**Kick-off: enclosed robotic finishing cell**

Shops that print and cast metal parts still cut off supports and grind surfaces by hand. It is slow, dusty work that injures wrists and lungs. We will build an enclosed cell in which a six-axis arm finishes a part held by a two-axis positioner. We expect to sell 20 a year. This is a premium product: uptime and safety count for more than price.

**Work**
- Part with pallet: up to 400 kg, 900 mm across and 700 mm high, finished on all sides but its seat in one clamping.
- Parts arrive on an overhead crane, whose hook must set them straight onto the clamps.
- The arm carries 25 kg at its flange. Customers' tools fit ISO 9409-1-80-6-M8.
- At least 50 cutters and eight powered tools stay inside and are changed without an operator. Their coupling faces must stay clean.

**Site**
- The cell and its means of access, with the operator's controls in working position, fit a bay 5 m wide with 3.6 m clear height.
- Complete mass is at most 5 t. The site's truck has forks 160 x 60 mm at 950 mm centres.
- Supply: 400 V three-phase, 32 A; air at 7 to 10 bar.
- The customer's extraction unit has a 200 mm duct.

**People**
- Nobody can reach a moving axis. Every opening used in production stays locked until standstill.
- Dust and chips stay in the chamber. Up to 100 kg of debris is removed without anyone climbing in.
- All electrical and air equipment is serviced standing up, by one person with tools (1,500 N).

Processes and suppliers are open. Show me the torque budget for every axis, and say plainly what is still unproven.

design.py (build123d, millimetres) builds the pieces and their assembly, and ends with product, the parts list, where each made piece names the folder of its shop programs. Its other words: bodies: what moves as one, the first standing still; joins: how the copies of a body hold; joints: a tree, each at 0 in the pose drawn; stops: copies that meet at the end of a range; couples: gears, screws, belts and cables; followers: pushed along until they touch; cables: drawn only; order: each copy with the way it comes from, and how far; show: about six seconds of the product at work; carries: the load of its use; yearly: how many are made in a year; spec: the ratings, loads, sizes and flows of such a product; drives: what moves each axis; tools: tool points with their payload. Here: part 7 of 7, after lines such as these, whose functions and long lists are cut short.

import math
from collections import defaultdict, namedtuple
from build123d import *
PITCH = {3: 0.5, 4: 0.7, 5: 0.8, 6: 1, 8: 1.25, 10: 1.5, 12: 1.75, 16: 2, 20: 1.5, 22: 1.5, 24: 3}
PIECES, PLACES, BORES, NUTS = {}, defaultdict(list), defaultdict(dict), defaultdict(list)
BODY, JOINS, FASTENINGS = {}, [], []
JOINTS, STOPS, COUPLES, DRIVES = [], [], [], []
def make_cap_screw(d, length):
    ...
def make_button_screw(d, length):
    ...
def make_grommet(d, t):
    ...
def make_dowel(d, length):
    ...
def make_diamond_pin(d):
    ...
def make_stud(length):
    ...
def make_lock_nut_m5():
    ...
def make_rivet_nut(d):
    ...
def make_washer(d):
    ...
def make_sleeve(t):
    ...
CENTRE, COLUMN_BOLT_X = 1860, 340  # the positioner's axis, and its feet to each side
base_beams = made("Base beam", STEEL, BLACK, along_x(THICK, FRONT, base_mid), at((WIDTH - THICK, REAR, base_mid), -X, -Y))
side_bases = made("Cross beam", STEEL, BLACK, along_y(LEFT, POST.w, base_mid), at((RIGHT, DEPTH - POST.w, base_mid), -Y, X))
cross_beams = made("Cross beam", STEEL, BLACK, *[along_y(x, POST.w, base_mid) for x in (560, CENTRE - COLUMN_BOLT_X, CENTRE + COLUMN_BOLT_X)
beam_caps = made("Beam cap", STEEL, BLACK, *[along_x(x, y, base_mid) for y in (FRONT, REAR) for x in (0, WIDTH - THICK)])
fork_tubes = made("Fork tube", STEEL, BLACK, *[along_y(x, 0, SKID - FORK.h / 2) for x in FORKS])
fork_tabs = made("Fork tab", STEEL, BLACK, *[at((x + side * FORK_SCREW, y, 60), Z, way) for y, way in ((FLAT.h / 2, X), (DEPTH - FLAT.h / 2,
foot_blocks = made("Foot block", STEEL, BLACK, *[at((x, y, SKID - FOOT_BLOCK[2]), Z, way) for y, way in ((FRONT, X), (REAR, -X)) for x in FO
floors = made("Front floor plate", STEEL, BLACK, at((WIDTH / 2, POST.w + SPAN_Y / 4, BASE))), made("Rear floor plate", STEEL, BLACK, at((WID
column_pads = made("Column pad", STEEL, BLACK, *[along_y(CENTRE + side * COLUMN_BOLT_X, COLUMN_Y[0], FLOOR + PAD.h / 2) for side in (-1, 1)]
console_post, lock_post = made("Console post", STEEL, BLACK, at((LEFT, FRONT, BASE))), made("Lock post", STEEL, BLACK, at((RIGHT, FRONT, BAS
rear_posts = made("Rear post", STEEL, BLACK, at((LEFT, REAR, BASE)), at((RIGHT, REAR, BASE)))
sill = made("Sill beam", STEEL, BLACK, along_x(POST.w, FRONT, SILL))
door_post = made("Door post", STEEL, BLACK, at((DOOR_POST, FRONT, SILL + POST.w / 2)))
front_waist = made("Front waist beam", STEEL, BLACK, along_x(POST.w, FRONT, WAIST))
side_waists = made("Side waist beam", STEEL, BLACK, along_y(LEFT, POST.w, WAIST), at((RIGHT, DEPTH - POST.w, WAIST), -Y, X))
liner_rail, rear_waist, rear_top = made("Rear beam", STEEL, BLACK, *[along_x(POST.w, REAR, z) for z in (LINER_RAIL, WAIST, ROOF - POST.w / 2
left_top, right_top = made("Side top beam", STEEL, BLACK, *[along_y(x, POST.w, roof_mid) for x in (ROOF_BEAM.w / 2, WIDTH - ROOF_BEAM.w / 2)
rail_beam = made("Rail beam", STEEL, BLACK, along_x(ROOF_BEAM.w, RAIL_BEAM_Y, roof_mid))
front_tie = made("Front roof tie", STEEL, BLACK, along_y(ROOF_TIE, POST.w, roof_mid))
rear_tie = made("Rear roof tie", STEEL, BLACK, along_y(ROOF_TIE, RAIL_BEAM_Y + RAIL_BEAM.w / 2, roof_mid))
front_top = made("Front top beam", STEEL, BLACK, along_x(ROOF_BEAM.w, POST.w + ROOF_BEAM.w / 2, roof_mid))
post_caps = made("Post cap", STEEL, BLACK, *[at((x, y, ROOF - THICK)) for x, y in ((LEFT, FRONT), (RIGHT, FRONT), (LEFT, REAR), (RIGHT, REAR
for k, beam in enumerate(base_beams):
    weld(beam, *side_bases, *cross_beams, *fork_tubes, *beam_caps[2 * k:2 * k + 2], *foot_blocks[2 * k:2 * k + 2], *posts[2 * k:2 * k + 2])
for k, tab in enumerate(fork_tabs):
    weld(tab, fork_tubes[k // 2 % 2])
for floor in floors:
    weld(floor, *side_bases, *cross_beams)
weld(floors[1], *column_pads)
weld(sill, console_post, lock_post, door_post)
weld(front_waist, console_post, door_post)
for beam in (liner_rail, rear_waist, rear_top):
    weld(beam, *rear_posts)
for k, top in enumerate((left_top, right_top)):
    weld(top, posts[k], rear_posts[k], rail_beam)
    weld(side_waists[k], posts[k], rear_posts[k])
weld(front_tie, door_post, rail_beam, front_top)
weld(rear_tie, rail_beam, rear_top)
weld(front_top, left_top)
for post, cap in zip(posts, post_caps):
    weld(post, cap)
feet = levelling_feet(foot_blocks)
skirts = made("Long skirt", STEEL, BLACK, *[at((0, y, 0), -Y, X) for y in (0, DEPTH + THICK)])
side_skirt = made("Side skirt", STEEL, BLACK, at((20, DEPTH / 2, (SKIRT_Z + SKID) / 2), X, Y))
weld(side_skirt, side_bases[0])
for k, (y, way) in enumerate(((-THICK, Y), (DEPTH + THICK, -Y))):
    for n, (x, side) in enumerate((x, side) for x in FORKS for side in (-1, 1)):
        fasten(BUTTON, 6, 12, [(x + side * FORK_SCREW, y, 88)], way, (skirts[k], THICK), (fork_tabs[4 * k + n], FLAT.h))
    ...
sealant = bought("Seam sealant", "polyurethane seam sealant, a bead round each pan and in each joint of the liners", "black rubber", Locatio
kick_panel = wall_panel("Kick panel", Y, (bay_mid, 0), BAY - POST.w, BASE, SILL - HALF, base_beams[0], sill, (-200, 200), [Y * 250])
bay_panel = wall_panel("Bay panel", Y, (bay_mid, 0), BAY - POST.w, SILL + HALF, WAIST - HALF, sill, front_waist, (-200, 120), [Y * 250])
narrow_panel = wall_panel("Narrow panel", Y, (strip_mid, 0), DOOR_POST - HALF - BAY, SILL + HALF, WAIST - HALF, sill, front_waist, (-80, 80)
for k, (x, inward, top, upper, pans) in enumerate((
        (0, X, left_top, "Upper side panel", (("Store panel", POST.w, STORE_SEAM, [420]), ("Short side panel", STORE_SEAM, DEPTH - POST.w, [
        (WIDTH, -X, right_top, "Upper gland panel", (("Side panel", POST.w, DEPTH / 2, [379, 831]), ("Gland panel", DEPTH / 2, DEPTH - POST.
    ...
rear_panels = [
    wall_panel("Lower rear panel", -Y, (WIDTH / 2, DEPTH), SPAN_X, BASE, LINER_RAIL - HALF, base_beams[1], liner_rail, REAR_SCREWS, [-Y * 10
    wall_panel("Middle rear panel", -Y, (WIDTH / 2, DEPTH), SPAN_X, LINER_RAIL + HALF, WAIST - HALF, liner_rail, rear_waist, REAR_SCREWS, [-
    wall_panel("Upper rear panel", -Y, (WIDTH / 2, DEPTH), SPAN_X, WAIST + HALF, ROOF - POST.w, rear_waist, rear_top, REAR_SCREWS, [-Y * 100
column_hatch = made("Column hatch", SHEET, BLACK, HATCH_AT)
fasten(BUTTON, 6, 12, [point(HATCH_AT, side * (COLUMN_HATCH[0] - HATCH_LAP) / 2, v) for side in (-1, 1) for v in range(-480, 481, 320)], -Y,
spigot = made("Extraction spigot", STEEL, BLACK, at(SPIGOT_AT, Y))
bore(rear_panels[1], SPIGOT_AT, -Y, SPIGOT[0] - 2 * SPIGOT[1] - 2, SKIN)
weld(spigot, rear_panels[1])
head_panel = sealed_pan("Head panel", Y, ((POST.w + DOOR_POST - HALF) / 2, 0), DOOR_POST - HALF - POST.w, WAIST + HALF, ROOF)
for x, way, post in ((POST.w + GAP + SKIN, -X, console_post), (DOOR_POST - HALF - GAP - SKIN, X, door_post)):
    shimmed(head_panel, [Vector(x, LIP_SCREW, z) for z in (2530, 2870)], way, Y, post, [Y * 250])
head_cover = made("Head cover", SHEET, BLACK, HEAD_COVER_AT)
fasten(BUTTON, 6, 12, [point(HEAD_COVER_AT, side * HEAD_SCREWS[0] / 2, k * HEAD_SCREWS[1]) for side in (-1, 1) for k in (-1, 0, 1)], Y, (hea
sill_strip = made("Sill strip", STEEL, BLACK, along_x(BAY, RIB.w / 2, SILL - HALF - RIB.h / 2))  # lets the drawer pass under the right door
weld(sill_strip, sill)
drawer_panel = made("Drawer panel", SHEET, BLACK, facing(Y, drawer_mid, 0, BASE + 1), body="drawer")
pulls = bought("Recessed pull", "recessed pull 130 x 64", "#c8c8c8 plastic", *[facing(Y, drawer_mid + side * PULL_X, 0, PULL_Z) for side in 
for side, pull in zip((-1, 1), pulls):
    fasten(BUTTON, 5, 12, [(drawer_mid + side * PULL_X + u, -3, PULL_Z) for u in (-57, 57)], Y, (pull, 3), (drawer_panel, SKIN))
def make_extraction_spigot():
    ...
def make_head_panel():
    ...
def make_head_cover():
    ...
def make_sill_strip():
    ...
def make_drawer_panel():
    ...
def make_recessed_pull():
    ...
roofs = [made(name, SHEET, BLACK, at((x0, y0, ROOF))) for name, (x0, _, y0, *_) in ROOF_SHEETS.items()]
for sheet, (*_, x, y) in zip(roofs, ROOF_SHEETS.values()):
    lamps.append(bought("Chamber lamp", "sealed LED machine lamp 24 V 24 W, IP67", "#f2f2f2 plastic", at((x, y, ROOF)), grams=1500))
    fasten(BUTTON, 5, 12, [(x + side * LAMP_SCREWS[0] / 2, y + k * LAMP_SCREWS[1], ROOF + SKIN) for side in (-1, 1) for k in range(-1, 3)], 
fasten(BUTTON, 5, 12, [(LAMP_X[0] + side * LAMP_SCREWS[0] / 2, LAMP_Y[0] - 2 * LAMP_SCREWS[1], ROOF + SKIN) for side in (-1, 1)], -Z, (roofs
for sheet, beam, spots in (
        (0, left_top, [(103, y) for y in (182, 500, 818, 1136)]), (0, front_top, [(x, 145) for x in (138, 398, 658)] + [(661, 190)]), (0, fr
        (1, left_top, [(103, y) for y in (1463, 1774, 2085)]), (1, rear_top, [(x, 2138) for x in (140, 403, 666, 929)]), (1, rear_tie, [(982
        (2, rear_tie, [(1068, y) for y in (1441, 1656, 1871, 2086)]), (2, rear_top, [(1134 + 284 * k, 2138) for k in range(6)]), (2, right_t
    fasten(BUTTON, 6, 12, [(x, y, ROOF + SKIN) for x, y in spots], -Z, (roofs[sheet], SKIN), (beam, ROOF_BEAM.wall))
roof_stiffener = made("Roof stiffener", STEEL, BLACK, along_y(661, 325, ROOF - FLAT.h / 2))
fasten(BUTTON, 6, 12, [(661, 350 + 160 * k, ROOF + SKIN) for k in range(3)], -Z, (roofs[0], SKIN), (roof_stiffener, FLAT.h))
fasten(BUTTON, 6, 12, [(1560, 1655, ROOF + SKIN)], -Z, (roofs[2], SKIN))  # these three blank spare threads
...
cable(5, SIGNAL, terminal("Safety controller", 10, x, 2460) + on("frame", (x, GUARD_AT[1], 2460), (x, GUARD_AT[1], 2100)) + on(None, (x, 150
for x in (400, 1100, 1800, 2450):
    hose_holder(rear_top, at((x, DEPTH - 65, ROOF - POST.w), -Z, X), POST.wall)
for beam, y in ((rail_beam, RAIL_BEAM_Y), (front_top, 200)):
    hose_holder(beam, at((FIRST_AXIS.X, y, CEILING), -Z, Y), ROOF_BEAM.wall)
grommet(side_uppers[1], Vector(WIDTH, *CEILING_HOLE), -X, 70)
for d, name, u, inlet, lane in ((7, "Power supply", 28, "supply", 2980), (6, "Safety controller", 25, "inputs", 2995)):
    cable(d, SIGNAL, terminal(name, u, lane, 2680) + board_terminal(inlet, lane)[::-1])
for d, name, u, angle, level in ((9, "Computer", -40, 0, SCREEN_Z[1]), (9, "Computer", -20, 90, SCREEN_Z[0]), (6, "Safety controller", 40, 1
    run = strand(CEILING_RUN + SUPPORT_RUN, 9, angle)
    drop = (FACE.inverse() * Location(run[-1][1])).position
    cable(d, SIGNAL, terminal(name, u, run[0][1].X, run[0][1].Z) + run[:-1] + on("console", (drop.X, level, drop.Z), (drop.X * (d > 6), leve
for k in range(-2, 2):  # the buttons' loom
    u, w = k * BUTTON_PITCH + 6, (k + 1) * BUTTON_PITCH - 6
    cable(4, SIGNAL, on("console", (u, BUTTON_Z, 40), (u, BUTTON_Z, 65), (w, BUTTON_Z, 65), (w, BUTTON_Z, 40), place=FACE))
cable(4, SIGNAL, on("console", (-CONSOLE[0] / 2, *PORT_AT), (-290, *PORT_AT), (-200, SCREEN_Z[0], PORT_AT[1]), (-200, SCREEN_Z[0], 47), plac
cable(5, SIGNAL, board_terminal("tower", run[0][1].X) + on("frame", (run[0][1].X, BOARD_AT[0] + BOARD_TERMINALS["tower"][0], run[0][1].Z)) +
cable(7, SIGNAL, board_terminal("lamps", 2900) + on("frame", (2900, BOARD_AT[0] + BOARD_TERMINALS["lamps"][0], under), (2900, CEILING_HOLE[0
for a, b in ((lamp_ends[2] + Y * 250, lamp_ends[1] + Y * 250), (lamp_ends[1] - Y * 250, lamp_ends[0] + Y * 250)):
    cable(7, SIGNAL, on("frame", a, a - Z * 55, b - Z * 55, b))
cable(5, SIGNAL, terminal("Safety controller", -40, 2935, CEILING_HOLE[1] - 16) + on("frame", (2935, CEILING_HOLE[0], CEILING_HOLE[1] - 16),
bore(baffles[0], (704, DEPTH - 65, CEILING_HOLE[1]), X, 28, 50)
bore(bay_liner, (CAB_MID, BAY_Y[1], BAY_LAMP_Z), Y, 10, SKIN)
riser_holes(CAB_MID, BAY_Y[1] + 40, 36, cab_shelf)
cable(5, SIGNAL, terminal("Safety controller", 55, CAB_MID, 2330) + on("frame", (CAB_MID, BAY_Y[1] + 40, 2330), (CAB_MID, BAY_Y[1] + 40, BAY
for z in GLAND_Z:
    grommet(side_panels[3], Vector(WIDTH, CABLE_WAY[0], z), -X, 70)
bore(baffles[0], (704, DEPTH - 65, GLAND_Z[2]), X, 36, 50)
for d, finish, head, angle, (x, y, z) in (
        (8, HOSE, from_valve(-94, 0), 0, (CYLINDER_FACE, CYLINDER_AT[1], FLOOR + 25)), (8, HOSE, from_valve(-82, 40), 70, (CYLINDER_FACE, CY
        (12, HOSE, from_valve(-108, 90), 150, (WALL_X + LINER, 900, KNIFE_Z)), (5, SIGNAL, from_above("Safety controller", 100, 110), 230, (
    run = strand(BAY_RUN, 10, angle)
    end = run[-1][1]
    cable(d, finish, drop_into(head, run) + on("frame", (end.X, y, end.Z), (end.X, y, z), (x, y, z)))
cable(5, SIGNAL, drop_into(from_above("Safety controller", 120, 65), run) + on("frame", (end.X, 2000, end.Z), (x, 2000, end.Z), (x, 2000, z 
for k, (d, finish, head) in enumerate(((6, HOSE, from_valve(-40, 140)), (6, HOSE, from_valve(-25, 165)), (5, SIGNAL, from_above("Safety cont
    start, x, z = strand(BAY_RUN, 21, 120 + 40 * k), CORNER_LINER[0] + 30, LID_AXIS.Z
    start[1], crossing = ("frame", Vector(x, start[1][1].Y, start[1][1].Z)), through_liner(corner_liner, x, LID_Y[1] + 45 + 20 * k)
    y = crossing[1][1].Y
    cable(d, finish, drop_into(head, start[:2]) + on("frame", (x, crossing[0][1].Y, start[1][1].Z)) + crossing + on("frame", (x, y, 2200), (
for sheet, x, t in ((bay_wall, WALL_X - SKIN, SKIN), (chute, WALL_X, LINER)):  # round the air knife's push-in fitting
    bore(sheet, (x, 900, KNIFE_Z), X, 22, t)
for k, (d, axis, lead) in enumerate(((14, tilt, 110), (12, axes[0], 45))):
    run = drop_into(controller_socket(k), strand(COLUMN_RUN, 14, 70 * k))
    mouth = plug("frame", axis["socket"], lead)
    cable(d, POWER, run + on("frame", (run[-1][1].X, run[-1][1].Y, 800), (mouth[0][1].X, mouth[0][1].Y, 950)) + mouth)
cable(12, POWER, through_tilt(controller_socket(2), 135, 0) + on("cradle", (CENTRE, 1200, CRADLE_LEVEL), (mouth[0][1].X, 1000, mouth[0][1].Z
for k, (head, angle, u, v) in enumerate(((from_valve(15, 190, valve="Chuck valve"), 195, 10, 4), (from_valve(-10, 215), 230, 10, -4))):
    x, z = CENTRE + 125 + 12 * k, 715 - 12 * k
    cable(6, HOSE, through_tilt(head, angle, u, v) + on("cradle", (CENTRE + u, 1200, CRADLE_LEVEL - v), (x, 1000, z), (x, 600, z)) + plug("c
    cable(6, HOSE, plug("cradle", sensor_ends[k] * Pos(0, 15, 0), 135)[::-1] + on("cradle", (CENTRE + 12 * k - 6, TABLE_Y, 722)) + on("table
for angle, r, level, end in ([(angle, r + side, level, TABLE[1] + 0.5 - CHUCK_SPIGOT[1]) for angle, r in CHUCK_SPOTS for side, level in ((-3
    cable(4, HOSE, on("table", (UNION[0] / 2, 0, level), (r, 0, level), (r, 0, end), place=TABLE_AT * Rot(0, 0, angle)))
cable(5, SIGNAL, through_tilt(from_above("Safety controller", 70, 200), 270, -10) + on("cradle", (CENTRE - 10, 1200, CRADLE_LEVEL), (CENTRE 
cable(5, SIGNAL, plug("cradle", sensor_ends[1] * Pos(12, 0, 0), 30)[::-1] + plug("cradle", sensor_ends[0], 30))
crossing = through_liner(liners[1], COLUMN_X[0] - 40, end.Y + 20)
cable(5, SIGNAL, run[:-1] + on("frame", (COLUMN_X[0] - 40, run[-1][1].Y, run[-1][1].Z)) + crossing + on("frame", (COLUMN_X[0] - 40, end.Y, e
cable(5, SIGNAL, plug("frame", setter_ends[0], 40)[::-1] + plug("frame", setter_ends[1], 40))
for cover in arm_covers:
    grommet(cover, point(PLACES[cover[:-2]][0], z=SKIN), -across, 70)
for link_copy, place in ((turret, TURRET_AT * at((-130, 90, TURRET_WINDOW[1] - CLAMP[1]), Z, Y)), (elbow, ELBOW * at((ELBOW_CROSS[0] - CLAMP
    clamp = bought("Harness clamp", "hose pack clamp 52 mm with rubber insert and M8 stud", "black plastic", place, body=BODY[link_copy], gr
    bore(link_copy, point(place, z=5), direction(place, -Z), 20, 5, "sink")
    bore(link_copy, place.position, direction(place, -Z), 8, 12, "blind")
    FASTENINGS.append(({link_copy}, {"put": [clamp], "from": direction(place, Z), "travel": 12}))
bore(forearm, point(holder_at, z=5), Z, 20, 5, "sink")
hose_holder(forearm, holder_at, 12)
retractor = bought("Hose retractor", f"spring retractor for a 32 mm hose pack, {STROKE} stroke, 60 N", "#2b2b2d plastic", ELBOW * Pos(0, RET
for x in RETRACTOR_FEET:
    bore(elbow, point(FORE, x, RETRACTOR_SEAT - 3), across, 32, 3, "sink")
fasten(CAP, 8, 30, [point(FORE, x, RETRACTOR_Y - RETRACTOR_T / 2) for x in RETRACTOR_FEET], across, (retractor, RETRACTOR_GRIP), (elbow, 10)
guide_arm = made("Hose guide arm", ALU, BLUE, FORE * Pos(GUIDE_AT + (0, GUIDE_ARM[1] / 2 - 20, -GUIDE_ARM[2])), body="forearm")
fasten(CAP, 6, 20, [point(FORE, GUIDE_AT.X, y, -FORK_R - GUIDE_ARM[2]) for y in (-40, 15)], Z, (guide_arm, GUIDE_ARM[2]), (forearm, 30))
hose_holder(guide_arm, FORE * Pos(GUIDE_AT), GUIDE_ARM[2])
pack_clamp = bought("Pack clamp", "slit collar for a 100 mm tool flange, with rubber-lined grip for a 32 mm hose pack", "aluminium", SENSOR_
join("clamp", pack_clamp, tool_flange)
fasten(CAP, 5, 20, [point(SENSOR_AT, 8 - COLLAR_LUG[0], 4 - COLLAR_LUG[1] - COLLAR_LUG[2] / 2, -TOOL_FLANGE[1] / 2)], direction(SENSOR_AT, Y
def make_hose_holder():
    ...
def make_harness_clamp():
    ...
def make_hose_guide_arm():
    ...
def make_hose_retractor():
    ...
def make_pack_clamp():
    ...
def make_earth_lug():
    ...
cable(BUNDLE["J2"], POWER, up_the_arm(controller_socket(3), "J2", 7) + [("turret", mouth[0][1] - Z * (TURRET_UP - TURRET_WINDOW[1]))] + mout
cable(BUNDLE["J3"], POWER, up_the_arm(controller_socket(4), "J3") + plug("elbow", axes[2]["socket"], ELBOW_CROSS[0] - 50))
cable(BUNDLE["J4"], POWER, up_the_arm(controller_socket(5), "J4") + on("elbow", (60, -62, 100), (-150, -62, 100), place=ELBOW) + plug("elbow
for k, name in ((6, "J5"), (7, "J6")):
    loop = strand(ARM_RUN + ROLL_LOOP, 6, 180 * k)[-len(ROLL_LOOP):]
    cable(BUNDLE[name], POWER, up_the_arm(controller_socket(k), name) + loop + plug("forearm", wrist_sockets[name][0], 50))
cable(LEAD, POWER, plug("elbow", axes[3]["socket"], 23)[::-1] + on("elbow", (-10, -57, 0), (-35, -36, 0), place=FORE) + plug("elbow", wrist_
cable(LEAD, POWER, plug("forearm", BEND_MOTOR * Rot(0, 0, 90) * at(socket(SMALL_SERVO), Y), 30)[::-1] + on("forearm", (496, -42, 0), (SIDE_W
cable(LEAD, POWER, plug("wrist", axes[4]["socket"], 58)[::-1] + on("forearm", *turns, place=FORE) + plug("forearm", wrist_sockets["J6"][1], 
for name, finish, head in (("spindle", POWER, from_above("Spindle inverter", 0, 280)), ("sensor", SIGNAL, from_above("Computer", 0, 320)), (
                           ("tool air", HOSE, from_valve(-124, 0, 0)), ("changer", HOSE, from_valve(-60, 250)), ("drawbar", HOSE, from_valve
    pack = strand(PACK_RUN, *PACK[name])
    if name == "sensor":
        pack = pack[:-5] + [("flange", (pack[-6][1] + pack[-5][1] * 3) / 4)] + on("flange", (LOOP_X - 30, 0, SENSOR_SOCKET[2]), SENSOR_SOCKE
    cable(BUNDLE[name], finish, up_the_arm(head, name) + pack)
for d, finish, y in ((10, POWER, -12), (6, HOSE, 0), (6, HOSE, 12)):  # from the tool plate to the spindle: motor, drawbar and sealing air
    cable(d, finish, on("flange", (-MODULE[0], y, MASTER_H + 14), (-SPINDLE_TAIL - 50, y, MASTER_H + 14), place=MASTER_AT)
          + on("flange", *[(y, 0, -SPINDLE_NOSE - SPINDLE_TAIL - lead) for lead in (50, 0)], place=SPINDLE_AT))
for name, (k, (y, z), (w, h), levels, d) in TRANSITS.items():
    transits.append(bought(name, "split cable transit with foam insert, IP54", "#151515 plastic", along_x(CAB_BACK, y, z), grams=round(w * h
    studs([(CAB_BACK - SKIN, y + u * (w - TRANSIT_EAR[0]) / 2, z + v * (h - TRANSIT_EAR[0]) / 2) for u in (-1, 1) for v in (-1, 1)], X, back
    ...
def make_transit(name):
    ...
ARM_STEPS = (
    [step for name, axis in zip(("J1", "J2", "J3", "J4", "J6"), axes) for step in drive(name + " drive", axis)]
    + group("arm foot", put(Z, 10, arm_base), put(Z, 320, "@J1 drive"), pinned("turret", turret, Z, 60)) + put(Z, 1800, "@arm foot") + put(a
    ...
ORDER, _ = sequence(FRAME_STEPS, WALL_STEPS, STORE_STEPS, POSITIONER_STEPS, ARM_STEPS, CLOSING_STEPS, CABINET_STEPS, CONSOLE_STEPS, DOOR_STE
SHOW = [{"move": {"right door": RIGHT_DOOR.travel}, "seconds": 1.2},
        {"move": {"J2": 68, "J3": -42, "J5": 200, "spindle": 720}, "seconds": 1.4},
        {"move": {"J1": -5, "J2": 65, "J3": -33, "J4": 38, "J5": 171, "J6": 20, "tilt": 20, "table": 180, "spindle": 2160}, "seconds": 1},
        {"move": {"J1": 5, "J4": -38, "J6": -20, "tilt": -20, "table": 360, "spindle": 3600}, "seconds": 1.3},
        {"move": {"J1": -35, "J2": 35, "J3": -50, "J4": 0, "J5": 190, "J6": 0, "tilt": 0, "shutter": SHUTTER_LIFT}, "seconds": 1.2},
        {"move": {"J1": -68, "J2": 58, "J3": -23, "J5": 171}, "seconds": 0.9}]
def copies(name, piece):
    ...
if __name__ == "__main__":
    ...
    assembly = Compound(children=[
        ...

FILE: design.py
        *copies("Extraction spigot", make_extraction_spigot()),  # Extraction spigot
        *copies("Head panel", make_head_panel()),  # Head panel
        *copies("Head cover", make_head_cover()),  # Head cover
        *copies("Sill strip", make_sill_strip()),  # Sill strip
        *copies("Drawer panel", make_drawer_panel()),  # Drawer panel
        *copies("Recessed pull", make_recessed_pull()),  # Recessed pull
        *copies("Front roof sheet", make_front_roof_sheet()),  # Front roof sheet
        *copies("Left roof sheet", make_left_roof_sheet()),  # Left roof sheet
        *copies("Right roof sheet", make_right_roof_sheet()),  # Right roof sheet
        *copies("Chamber lamp", make_chamber_lamp()),  # Chamber lamp
        *copies("Roof stiffener", make_roof_stiffener()),  # Roof stiffener
        *copies("Left door", make_left_door()),  # Left door
        *copies("Door rail", make_door_rail()),  # Door rail
        *copies("Rail carriage", make_rail_carriage()),  # Rail carriage
        *copies("Short spacer", make_short_spacer()),  # Short spacer
        *copies("Left door screen", make_left_door_screen()),  # Left door screen
        *copies("Door stop", make_door_stop()),  # Door stop
        *copies("Door rib", make_door_rib()),  # Door rib
        *copies("Door upright", make_door_upright()),  # Door upright
        *copies("Window gasket", make_window_gasket()),  # Window gasket
        *copies("Window", make_window()),  # Window
        *copies("Window frame", make_window_frame()),  # Window frame
        *copies("Right door", make_right_door()),  # Right door
        *copies("Tall spacer", make_tall_spacer()),  # Tall spacer
        *copies("Right door screen", make_right_door_screen()),  # Right door screen
        *copies("Tow dog", make_tow_dog()),  # Tow dog
        *copies("Door buffer", make_door_buffer()),  # Door buffer
        *copies("Door cheek", make_door_cheek()),  # Door cheek
        *copies("Door handle", make_door_handle()),  # Door handle
        *copies("Roof pocket", make_roof_pocket()),  # Roof pocket
        *copies("Door jamb", make_door_jamb()),  # Door jamb
        *copies("Cheek seals", make_cheek_seals()),  # Cheek seals
        *copies("Sill cover", make_sill_cover()),  # Sill cover
        *copies("Guard lock", make_guard_lock()),  # Guard lock
        *copies("Door tongue bar", make_door_tongue_bar()),  # Door tongue bar
        *copies("Short tongue bar", make_short_tongue_bar()),  # Short tongue bar
        *copies("Tongue hanger", make_tongue_hanger()),  # Tongue hanger
        *copies("Lock tongue", make_lock_tongue()),  # Lock tongue
        *copies("Post cover", make_post_cover()),  # Post cover
        *copies("Emergency stop button", make_emergency_stop_button()),  # Emergency stop button
        *copies("Stop contacts", make_stop_contacts()),  # Stop contacts
        *copies("Left liner", make_left_liner()),  # Left liner
        *copies("Middle liner", make_middle_liner()),  # Middle liner
        *copies("Right liner", make_right_liner()),  # Right liner
        *copies("Corner liner", make_corner_liner()),  # Corner liner
        *copies("Apron", make_apron()),  # Apron
        *copies("Bay wall", make_bay_wall()),  # Bay wall
        *copies("Bay header", make_bay_header()),  # Bay header
        *copies("Wall baffles", make_baffles("Wall baffles")),  # Wall baffles
        *copies("Roof baffles", make_baffles("Roof baffles")),  # Roof baffles
        *copies("Chute", make_chute()),  # Chute
        *copies("Air knife", make_air_knife()),  # Air knife
        *copies("Right chute", make_right_chute()),  # Right chute
        *copies("Rear chute", make_rear_chute()),  # Rear chute
        *copies("Debris drawer", make_debris_drawer()),  # Debris drawer
        *copies("Drawer gusset", make_drawer_gusset()),  # Drawer gusset
        *copies("Drawer rib", make_drawer_rib()),  # Drawer rib
        *copies("Drawer guide", make_drawer_guide()),  # Drawer guide
        *copies("Slide channel", make_slide_channel()),  # Slide channel
        *copies("Slide runner", make_slide_runner()),  # Slide runner
        *copies("Rack post", make_rack_post()),  # Rack post
        *copies("Rack post cap", make_rack_post_cap()),  # Rack post cap
        *copies("Rack beam", make_rack_beam()),  # Rack beam
        *copies("Dock beam", make_dock_beam()),  # Dock beam
        *copies("Shutter post", make_shutter_post()),  # Shutter post
        *copies("Tool rack", make_tool_rack()),  # Tool rack
        *copies("Tool holder", make_tool_holder()),  # Tool holder
        *copies("Effector dock", make_effector_dock()),  # Effector dock
        *copies("Air chisel", make_air_chisel()),  # Air chisel
        *copies("Air hammer", make_air_hammer()),  # Air hammer
        *copies("Nippers", make_nippers()),  # Nippers
        *copies("Belt grinder", make_belt_grinder()),  # Belt grinder
        *copies("Angle grinder", make_angle_grinder()),  # Angle grinder
        *copies("Measuring head", make_measuring_head()),  # Measuring head
        *copies("Dock lid", make_dock_lid()),  # Dock lid
        *copies("Lid tube", make_lid_tube()),  # Lid tube
        *copies("Lid actuator", make_lid_actuator()),  # Lid actuator
        *copies("Lid actuator flange", make_lid_actuator_flange()),  # Lid actuator flange
        *copies("Lid pivot", make_lid_pivot()),  # Lid pivot
        *copies("Lid pivot flange", make_lid_pivot_flange()),  # Lid pivot flange
        *copies("Shutter", make_shutter()),  # Shutter
        *copies("Shutter rail", make_shutter_rail()),  # Shutter rail
        *copies("Shutter cylinder", make_shutter_cylinder()),  # Shutter cylinder
        *copies("Shutter rod", make_shutter_rod()),  # Shutter rod
        *copies("Shutter block", make_shutter_block()),  # Shutter block
        *copies("Rod nut", make_rod_nut()),  # Rod nut
        *copies("Column foot", make_column_foot()),  # Column foot
        *copies("Column front", make_column_front()),  # Column front
        *copies("Column side", make_column_side()),  # Column side
        *copies("Column back", make_column_back()),  # Column back
        *copies("Column top", make_column_top()),  # Column top
        *copies("Column hood", make_column_hood()),  # Column hood
        *copies("Diamond pin 8", make_diamond_pin(8)),  # Diamond pin 8
        *copies("Cradle back", make_cradle_back()),  # Cradle back
        *copies("Cradle face", make_cradle_face()),  # Cradle face
        *copies("Cradle deck", make_cradle_deck()),  # Cradle deck
        *copies("Cradle cheek", make_cradle_cheek()),  # Cradle cheek
        *copies("Cradle nose", make_cradle_nose()),  # Cradle nose
        *copies("Table", make_table()),  # Table
        *copies("Tilt reducer case", make_tilt_reducer_case()),  # Tilt reducer case
        *copies("Tilt reducer output", make_tilt_reducer_output()),  # Tilt reducer output
        *copies("Tilt reducer input", make_tilt_reducer_input()),  # Tilt reducer input
        *copies("Large motor", make_large_motor()),  # Large motor
        *copies("Large motor brake", make_large_motor_brake()),  # Large motor brake
        *copies("Large motor encoder", make_large_motor_encoder()),  # Large motor encoder
        *copies("Large motor rotor", make_large_motor_rotor()),  # Large motor rotor
        *copies("Diamond pin 10", make_diamond_pin(10)),  # Diamond pin 10
        *copies("Hollow reducer case", make_hollow_reducer_case()),  # Hollow reducer case
        *copies("Hollow reducer output", make_hollow_reducer_output()),  # Hollow reducer output
        *copies("Hollow reducer input", make_hollow_reducer_input()),  # Hollow reducer input
        *copies("Axis motor", make_axis_motor()),  # Axis motor
        *copies("Axis motor brake", make_axis_motor_brake()),  # Axis motor brake
        *copies("Axis motor encoder", make_axis_motor_encoder()),  # Axis motor encoder
        *copies("Axis motor rotor", make_axis_motor_rotor()),  # Axis motor rotor
        *copies("Table guard", make_table_guard()),  # Table guard
        *copies("Zero-point chuck", make_zero_point_chuck()),  # Zero-point chuck
        *copies("Clamp air valve", make_clamp_air_valve()),  # Clamp air valve
        *copies("Rotary union", make_rotary_union()),  # Rotary union
        *copies("Pallet sensor", make_pallet_sensor()),  # Pallet sensor
        *copies("Tool setter", make_tool_setter()),  # Tool setter
        *copies("Arm base", make_arm_base()),  # Arm base
        *copies("Turret", make_turret()),  # Turret
        *copies("Lower arm", make_lower_arm()),  # Lower arm
        *copies("Elbow housing", make_elbow_housing()),  # Elbow housing
        *copies("Forearm adapter", make_forearm_adapter()),  # Forearm adapter
        *copies("Forearm", make_forearm()),  # Forearm
        *copies("Wrist housing", make_wrist_housing()),  # Wrist housing
        *copies("Tool flange", make_tool_flange()),  # Tool flange
        *copies("Shoulder reducer case", make_shoulder_reducer_case()),  # Shoulder reducer case
        *copies("Shoulder reducer output", make_shoulder_reducer_output()),  # Shoulder reducer output
        *copies("Shoulder reducer input", make_shoulder_reducer_input()),  # Shoulder reducer input
        *copies("Elbow reducer case", make_elbow_reducer_case()),  # Elbow reducer case
        *copies("Elbow reducer output", make_elbow_reducer_output()),  # Elbow reducer output
        *copies("Elbow reducer input", make_elbow_reducer_input()),  # Elbow reducer input
        *copies("Diamond pin 6", make_diamond_pin(6)),  # Diamond pin 6
        *copies("Roll reducer case", make_roll_reducer_case()),  # Roll reducer case
        *copies("Roll reducer output", make_roll_reducer_output()),  # Roll reducer output
        *copies("Roll reducer input", make_roll_reducer_input()),  # Roll reducer input
        *copies("Wrist motor", make_wrist_motor()),  # Wrist motor
        *copies("Wrist motor brake", make_wrist_motor_brake()),  # Wrist motor brake
        *copies("Wrist motor encoder", make_wrist_motor_encoder()),  # Wrist motor encoder
        *copies("Wrist motor rotor", make_wrist_motor_rotor()),  # Wrist motor rotor
        *copies("Flange reducer case", make_flange_reducer_case()),  # Flange reducer case
        *copies("Flange reducer output", make_flange_reducer_output()),  # Flange reducer output
        *copies("Flange reducer input", make_flange_reducer_input()),  # Flange reducer input
        *copies("Flange motor", make_flange_motor()),  # Flange motor
        *copies("Flange motor brake", make_flange_motor_brake()),  # Flange motor brake
        *copies("Flange motor encoder", make_flange_motor_encoder()),  # Flange motor encoder
        *copies("Flange motor rotor", make_flange_motor_rotor()),  # Flange motor rotor
        *copies("Diamond pin 4", make_diamond_pin(4)),  # Diamond pin 4
        *copies("Shoulder cover", make_shoulder_cover()),  # Shoulder cover
        *copies("Elbow cover", make_elbow_cover()),  # Elbow cover
        *copies("Elbow lid", make_elbow_lid()),  # Elbow lid
        *copies("Bulkhead socket", make_bulkhead_socket()),  # Bulkhead socket
        *copies("Button nut", make_button_nut()),  # Button nut
        *copies("Wrist lid", make_wrist_lid()),  # Wrist lid
        *copies("Bend reducer case", make_bend_reducer_case()),  # Bend reducer case
        *copies("Bend reducer output", make_bend_reducer_output()),  # Bend reducer output
        *copies("Bend reducer input", make_bend_reducer_input()),  # Bend reducer input
        *copies("Wrist motor spacer", make_wrist_motor_spacer()),  # Wrist motor spacer
        *copies("Wrist motor plate", make_wrist_motor_plate()),  # Wrist motor plate
        *copies("Belt pulley", make_belt_pulley()),  # Belt pulley
        *copies("Set screw", make_set_screw()),  # Set screw
        *copies("Toothed belt", make_toothed_belt()),  # Toothed belt
        *copies("Wrist trunnion", make_wrist_trunnion()),  # Wrist trunnion
        *copies("Cable bush", make_cable_bush()),  # Cable bush
        *copies("Wrist bearing outer ring", make_wrist_bearing_outer_ring()),  # Wrist bearing outer ring
        *copies("Wrist bearing inner ring", make_wrist_bearing_inner_ring()),  # Wrist bearing inner ring
        *copies("Fork cover", make_fork_cover()),  # Fork cover
        *copies("Cable cover", make_cable_cover()),  # Cable cover
        *copies("Blanking plug", make_blanking_plug()),  # Blanking plug
        *copies("Force sensor", make_force_sensor()),  # Force sensor

        *copies("Changer master", make_changer_master()),  # Changer master
        *copies("Changer tool plate", make_changer_tool_plate()),  # Changer tool plate
        *copies("Spindle plate", make_spindle_plate()),  # Spindle plate
        *copies("Spindle", make_spindle()),  # Spindle
        *copies("Spindle shaft", make_spindle_shaft()),  # Spindle shaft
        *copies("Cabinet beam", make_cabinet_beam()),  # Cabinet beam
        *copies("Cabinet side beam", make_cabinet_side_beam()),  # Cabinet side beam
        *copies("Cabinet skirt", make_cabinet_skirt()),  # Cabinet skirt
        *copies("Cabinet floor", make_cabinet_floor()),  # Cabinet floor
        *copies("Cabinet lower front", make_cabinet_lower_front()),  # Cabinet lower front
        *copies("Cabinet lower rear", make_cabinet_lower_rear()),  # Cabinet lower rear
        *copies("Cabinet upper front", make_cabinet_upper_front()),  # Cabinet upper front
        *copies("Cabinet upper rear", make_cabinet_upper_rear()),  # Cabinet upper rear
        *copies("Cabinet deck", make_cabinet_deck()),  # Cabinet deck
        *copies("Cabinet top", make_cabinet_top()),  # Cabinet top
        *copies("Cabinet lower side", make_cabinet_lower_side()),  # Cabinet lower side
        *copies("Cabinet plinth", make_cabinet_plinth()),  # Cabinet plinth
        *copies("Lifting bar", make_lifting_bar()),  # Lifting bar
        *copies("Thread plug", make_thread_plug()),  # Thread plug
        *copies("Cabinet upper side", make_cabinet_upper_side()),  # Cabinet upper side
        *copies("Cabinet shelf", make_cabinet_shelf()),  # Cabinet shelf
        *copies("Bay liner", make_bay_liner()),  # Bay liner
        *copies("Bay shelf", make_bay_shelf()),  # Bay shelf
        *copies("Lower back wall", make_lower_back_wall()),  # Lower back wall
        *copies("Middle back wall", make_middle_back_wall()),  # Middle back wall
        *copies("Upper back wall", make_upper_back_wall()),  # Upper back wall
        *copies("Tie plate", make_tie_plate()),  # Tie plate
        *copies("Cabinet pad", make_cabinet_pad()),  # Cabinet pad
        *copies("Bay trim", make_bay_trim()),  # Bay trim
        *copies("Cable rail", make_cable_rail()),  # Cable rail
        *copies("Cabinet bar", make_cabinet_bar()),  # Cabinet bar
        *copies("Cable entry plate", make_cable_entry_plate()),  # Cable entry plate
        *copies("Bay lamp", make_bay_lamp()),  # Bay lamp
        *copies("Top door", make_top_door()),  # Top door
        *copies("Top door rebate", make_top_door_rebate()),  # Top door rebate
        *copies("Cabinet door seals", make_door_seals(cabinet_seals)),  # Cabinet door seals
        *copies("Lock housing", make_lock_housing()),  # Lock housing
        *copies("Lock cam", make_lock_cam()),  # Lock cam
        *copies("Lock bezel", make_lock_bezel()),  # Lock bezel
        *copies("Air door", make_air_door()),  # Air door
        *copies("Air door rebate", make_air_door_rebate()),  # Air door rebate
        *copies("Hinge pin", make_hinge_pin()),  # Hinge pin
        *copies("Hinge knuckle", make_hinge_knuckle()),  # Hinge knuckle
        *copies("Black hinge knuckle", make_black_hinge_knuckle()),  # Black hinge knuckle
        *copies("Door pane", make_door_pane()),  # Door pane
        *copies("Valve door", make_valve_door()),  # Valve door
        *copies("Valve door rebate", make_valve_door_rebate()),  # Valve door rebate
        *copies("Controller door", make_controller_door()),  # Controller door
        *copies("Controller door rebate", make_controller_door_rebate()),  # Controller door rebate
        *copies("Narrow door", make_narrow_door()),  # Narrow door
        *copies("Narrow door rebate", make_narrow_door_rebate()),  # Narrow door rebate
        *copies("Black lock bezel", make_black_lock_bezel()),  # Black lock bezel
        *copies("Door switch", make_door_switch()),  # Door switch
        *copies("Store stile", make_store_stile()),  # Store stile
        *copies("Store door", make_store_door()),  # Store door
        *copies("Store door rebate", make_store_door_rebate()),  # Store door rebate
        *copies("Store door seal", make_door_seals(store_seal)),  # Store door seal
        *copies("Filter fan", make_filter_fan()),  # Filter fan
        *copies("Outlet filter", make_outlet_filter()),  # Outlet filter
        *copies("Main switch", make_main_switch()),  # Main switch
        *copies("Power plate", make_power_plate()),  # Power plate
        *copies("Power plate post", make_power_plate_post()),  # Power plate post
        *copies("Air plate", make_air_plate()),  # Air plate
        *copies("Air plate post", make_air_plate_post()),  # Air plate post
        *copies("Mains plate", make_mains_plate()),  # Mains plate
        *copies("Mains plate post", make_mains_plate_post()),  # Mains plate post
        *copies("Circuit breakers", make_circuit_breakers()),  # Circuit breakers
        *copies("Contactor pair", make_contactor_pair()),  # Contactor pair
        *copies("Spindle inverter", make_spindle_inverter()),  # Spindle inverter
        *copies("Power supply", make_power_supply()),  # Power supply
        *copies("Safety controller", make_safety_controller()),  # Safety controller
        *copies("Computer", make_computer()),  # Computer
        *copies("Air service unit", make_air_service_unit()),  # Air service unit
        *copies("Valve island", make_valve_island()),  # Valve island
        *copies("Chuck valve", make_chuck_valve()),  # Chuck valve
        *copies("Controller stand", make_controller_stand()),  # Controller stand
        *copies("Robot controller", make_robot_controller()),  # Robot controller
        *copies("Mains inlet", make_mains_inlet()),  # Mains inlet
        *copies("Lamp board", make_lamp_board()),  # Lamp board
        *copies("Standoff", make_standoff()),  # Standoff
        *copies("Support wall plate", make_support_wall_plate()),  # Support wall plate
        *copies("Support elbow", make_support_elbow()),  # Support elbow
        *copies("Support elbow cover", make_support_elbow_cover()),  # Support elbow cover
        *copies("Tower seat", make_tower_seat()),  # Tower seat
        *copies("Support stub", make_support_stub()),  # Support stub
        *copies("Support stub cover", make_support_stub_cover()),  # Support stub cover
        *copies("First support beam", make_first_support_beam()),  # First support beam
        *copies("First support beam cover", make_first_support_beam_cover()),  # First support beam cover
        *copies("Second support beam", make_second_support_beam()),  # Second support beam
        *copies("Second support beam cover", make_second_support_beam_cover()),  # Second support beam cover
        *copies("Support drop tube", make_support_drop_tube()),  # Support drop tube
        *copies("Support drop tube cover", make_support_drop_tube_cover()),  # Support drop tube cover
        *copies("Swivel base", make_swivel_base()),  # Swivel base
        *copies("Swivel head", make_swivel_head()),  # Swivel head
        *copies("Coupling flange", make_coupling_flange()),  # Coupling flange
        *copies("Coupling head", make_coupling_head()),  # Coupling head
        *copies("Clamp lever", make_clamp_lever()),  # Clamp lever
        *copies("Console stay", make_console_stay()),  # Console stay
        *copies("Support backing", make_support_backing()),  # Support backing
        *copies("Tower base", make_tower_base()),  # Tower base
        *copies("Green tier", make_green_tier()),  # Green tier
        *copies("Amber tier", make_amber_tier()),  # Amber tier
        *copies("Red tier", make_red_tier()),  # Red tier
        *copies("Tower cap", make_tower_cap()),  # Tower cap
        *copies("Console case", make_console_case()),  # Console case
        *copies("Console back", make_console_back()),  # Console back
        *copies("Console top plate", make_console_top_plate()),  # Console top plate
        *copies("Screen", make_screen()),  # Screen
        *copies("Push button", make_push_button()),  # Push button
        *copies("Keyboard tray", make_keyboard_tray()),  # Keyboard tray
        *copies("Console grip", make_console_grip()),  # Console grip
        *copies("Service port", make_service_port()),  # Service port
        *copies("Short leg", make_short_leg()),  # Short leg
        *copies("Tall leg", make_tall_leg()),  # Tall leg
        *copies("Middle leg", make_middle_leg()),  # Middle leg
        *copies("Deck side", make_deck_side()),  # Deck side
        *copies("Deck bar", make_deck_bar()),  # Deck bar
        *copies("Shelf post", make_shelf_post()),  # Shelf post
        *copies("Handrail", make_handrail()),  # Handrail
        *copies("Sloping rail", make_sloping_rail()),  # Sloping rail
        *copies("Newel post", make_newel_post()),  # Newel post
        *copies("Short rail", make_short_rail()),  # Short rail
        *copies("Knee rail", make_knee_rail()),  # Knee rail
        *copies("Left stringer", make_left_stringer()),  # Left stringer
        *copies("Right stringer", make_right_stringer()),  # Right stringer
        *copies("Step bar", make_step_bar()),  # Step bar
        *copies("Platform shelf", make_platform_shelf()),  # Platform shelf
        *copies("Tube plug", make_tube_plug()),  # Tube plug
        *copies("Sole plate", make_sole_plate()),  # Sole plate
        *copies("Stair shoe", make_stair_shoe()),  # Stair shoe
        *copies("Levelling screw", make_levelling_screw()),  # Levelling screw
        *copies("Weld nut", make_weld_nut()),  # Weld nut

        *copies("Levelling nut", make_levelling_nut()),  # Levelling nut
        *copies("First tread", make_first_tread()),  # First tread
        *copies("Tread", make_tread()),  # Tread
        *copies("Deck plate", make_deck_plate()),  # Deck plate
        *copies("Dome plug", make_dome_plug()),  # Dome plug
        *copies("Black plug", make_black_plug()),  # Black plug
        *copies("Earth lug", make_earth_lug()),  # Earth lug
        *copies("Earth stud", make_earth_stud()),  # Earth stud
        *copies("Hose holder", make_hose_holder()),  # Hose holder
        *copies("Harness clamp", make_harness_clamp()),  # Harness clamp
        *copies("Hose retractor", make_hose_retractor()),  # Hose retractor
        *copies("Hose guide arm", make_hose_guide_arm()),  # Hose guide arm
        *copies("Pack clamp", make_pack_clamp()),  # Pack clamp
        *copies("Lower transit", make_transit("Lower transit")),  # Lower transit
        *copies("Guard transit", make_transit("Guard transit")),  # Guard transit
        *copies("Ceiling transit", make_transit("Ceiling transit")),  # Ceiling transit
        *copies("Black screw M5x10", make_button_screw(5, 10)),  # Black screw M5x10
        *copies("Button screw M5x12", make_button_screw(5, 12)),  # Button screw M5x12
        *copies("Button screw M5x16", make_button_screw(5, 16)),  # Button screw M5x16
        *copies("Button screw M6x12", make_button_screw(6, 12)),  # Button screw M6x12
        *copies("Button screw M6x16", make_button_screw(6, 16)),  # Button screw M6x16
        *copies("Button screw M6x45", make_button_screw(6, 45)),  # Button screw M6x45
        *copies("Button screw M8x12", make_button_screw(8, 12)),  # Button screw M8x12
        *copies("Cap screw M3x8", make_cap_screw(3, 8)),  # Cap screw M3x8
        *copies("Cap screw M4x12", make_cap_screw(4, 12)),  # Cap screw M4x12
        *copies("Cap screw M4x20", make_cap_screw(4, 20)),  # Cap screw M4x20
        *copies("Cap screw M4x40", make_cap_screw(4, 40)),  # Cap screw M4x40
        *copies("Cap screw M5x20", make_cap_screw(5, 20)),  # Cap screw M5x20
        *copies("Cap screw M5x35", make_cap_screw(5, 35)),  # Cap screw M5x35
        *copies("Cap screw M6x20", make_cap_screw(6, 20)),  # Cap screw M6x20
        *copies("Cap screw M6x25", make_cap_screw(6, 25)),  # Cap screw M6x25
        *copies("Cap screw M6x90", make_cap_screw(6, 90)),  # Cap screw M6x90
        *copies("Cap screw M8x25", make_cap_screw(8, 25)),  # Cap screw M8x25
        *copies("Cap screw M8x30", make_cap_screw(8, 30)),  # Cap screw M8x30
        *copies("Cap screw M10x35", make_cap_screw(10, 35)),  # Cap screw M10x35
        *copies("Cap screw M12x40", make_cap_screw(12, 40)),  # Cap screw M12x40
        *copies("Cap screw M16x45", make_cap_screw(16, 45)),  # Cap screw M16x45
        *copies("Dowel 8x16", make_dowel(8, 16)),  # Dowel 8x16
        *copies("Grommet 24x6", make_grommet(24, 6)),  # Grommet 24x6
        *copies("Grommet 14x1.5", make_grommet(14, 1.5)),  # Grommet 14x1.5
        *copies("Grommet 36x2", make_grommet(36, 2)),  # Grommet 36x2
        *copies("Grommet 70x2", make_grommet(70, 2)),  # Grommet 70x2
        *copies("Lock nut M5", make_lock_nut_m5()),  # Lock nut M5
        *copies("Rivet nut M5", make_rivet_nut(5)),  # Rivet nut M5
        *copies("Rivet nut M6", make_rivet_nut(6)),  # Rivet nut M6
        *copies("Rivet nut M8", make_rivet_nut(8)),  # Rivet nut M8
        *copies("Sleeve 6", make_sleeve(6)),  # Sleeve 6
        *copies("Stud M5x20", make_stud(20)),  # Stud M5x20
        *copies("Washer M5", make_washer(5)),  # Washer M5
        *copies("Washer M6", make_washer(6)),  # Washer M6
        *copies("Washer M10", make_washer(10)),  # Washer M10
        *copies("Washer M12", make_washer(12)),  # Washer M12
    ])

bodies = defaultdict(list, frame=[])
for copy, body in BODY.items():
    bodies[body].append(copy)
for name, entry in PIECES.items():
    tapped = [{"male": False, "d": h.d, "pitch": PITCH[h.d], "from": h.at, "to": Vector(h.at) + Vector(h.way) * h.depth} for h in BORES[name].values() if h.kind in ("tap", "blind")]
    if tapped and "bought" in entry and name != "Standoff":
        entry["threads"] = entry.get("threads", []) + tapped

product = {
    "name": "Enclosed robotic finishing cell with six-axis arm and two-axis positioner",
    "yearly": 20,
    "pieces": PIECES,
    "bodies": bodies,
    "joins": JOINS,
    "joints": JOINTS,
    "stops": STOPS,
    "couples": COUPLES,
    "followers": FOLLOWERS,
    "drives": DRIVES,
    "tools": [{"on": tool_flange, "at": SENSOR_AT.position, "payload_kg": 25}, {"on": table, "at": [CENTRE, TABLE_Y, TABLE_Z], "payload_kg": 400}],
    "cables": CABLES,
    "order": ORDER,
    "show": SHOW,
    "carries": [{"on": [table], "newtons": 4000}, {"on": [deck_plate], "newtons": 1500}],
    "spec": {"grams": 4250000, "volts": 400, "watts": 22000},
}
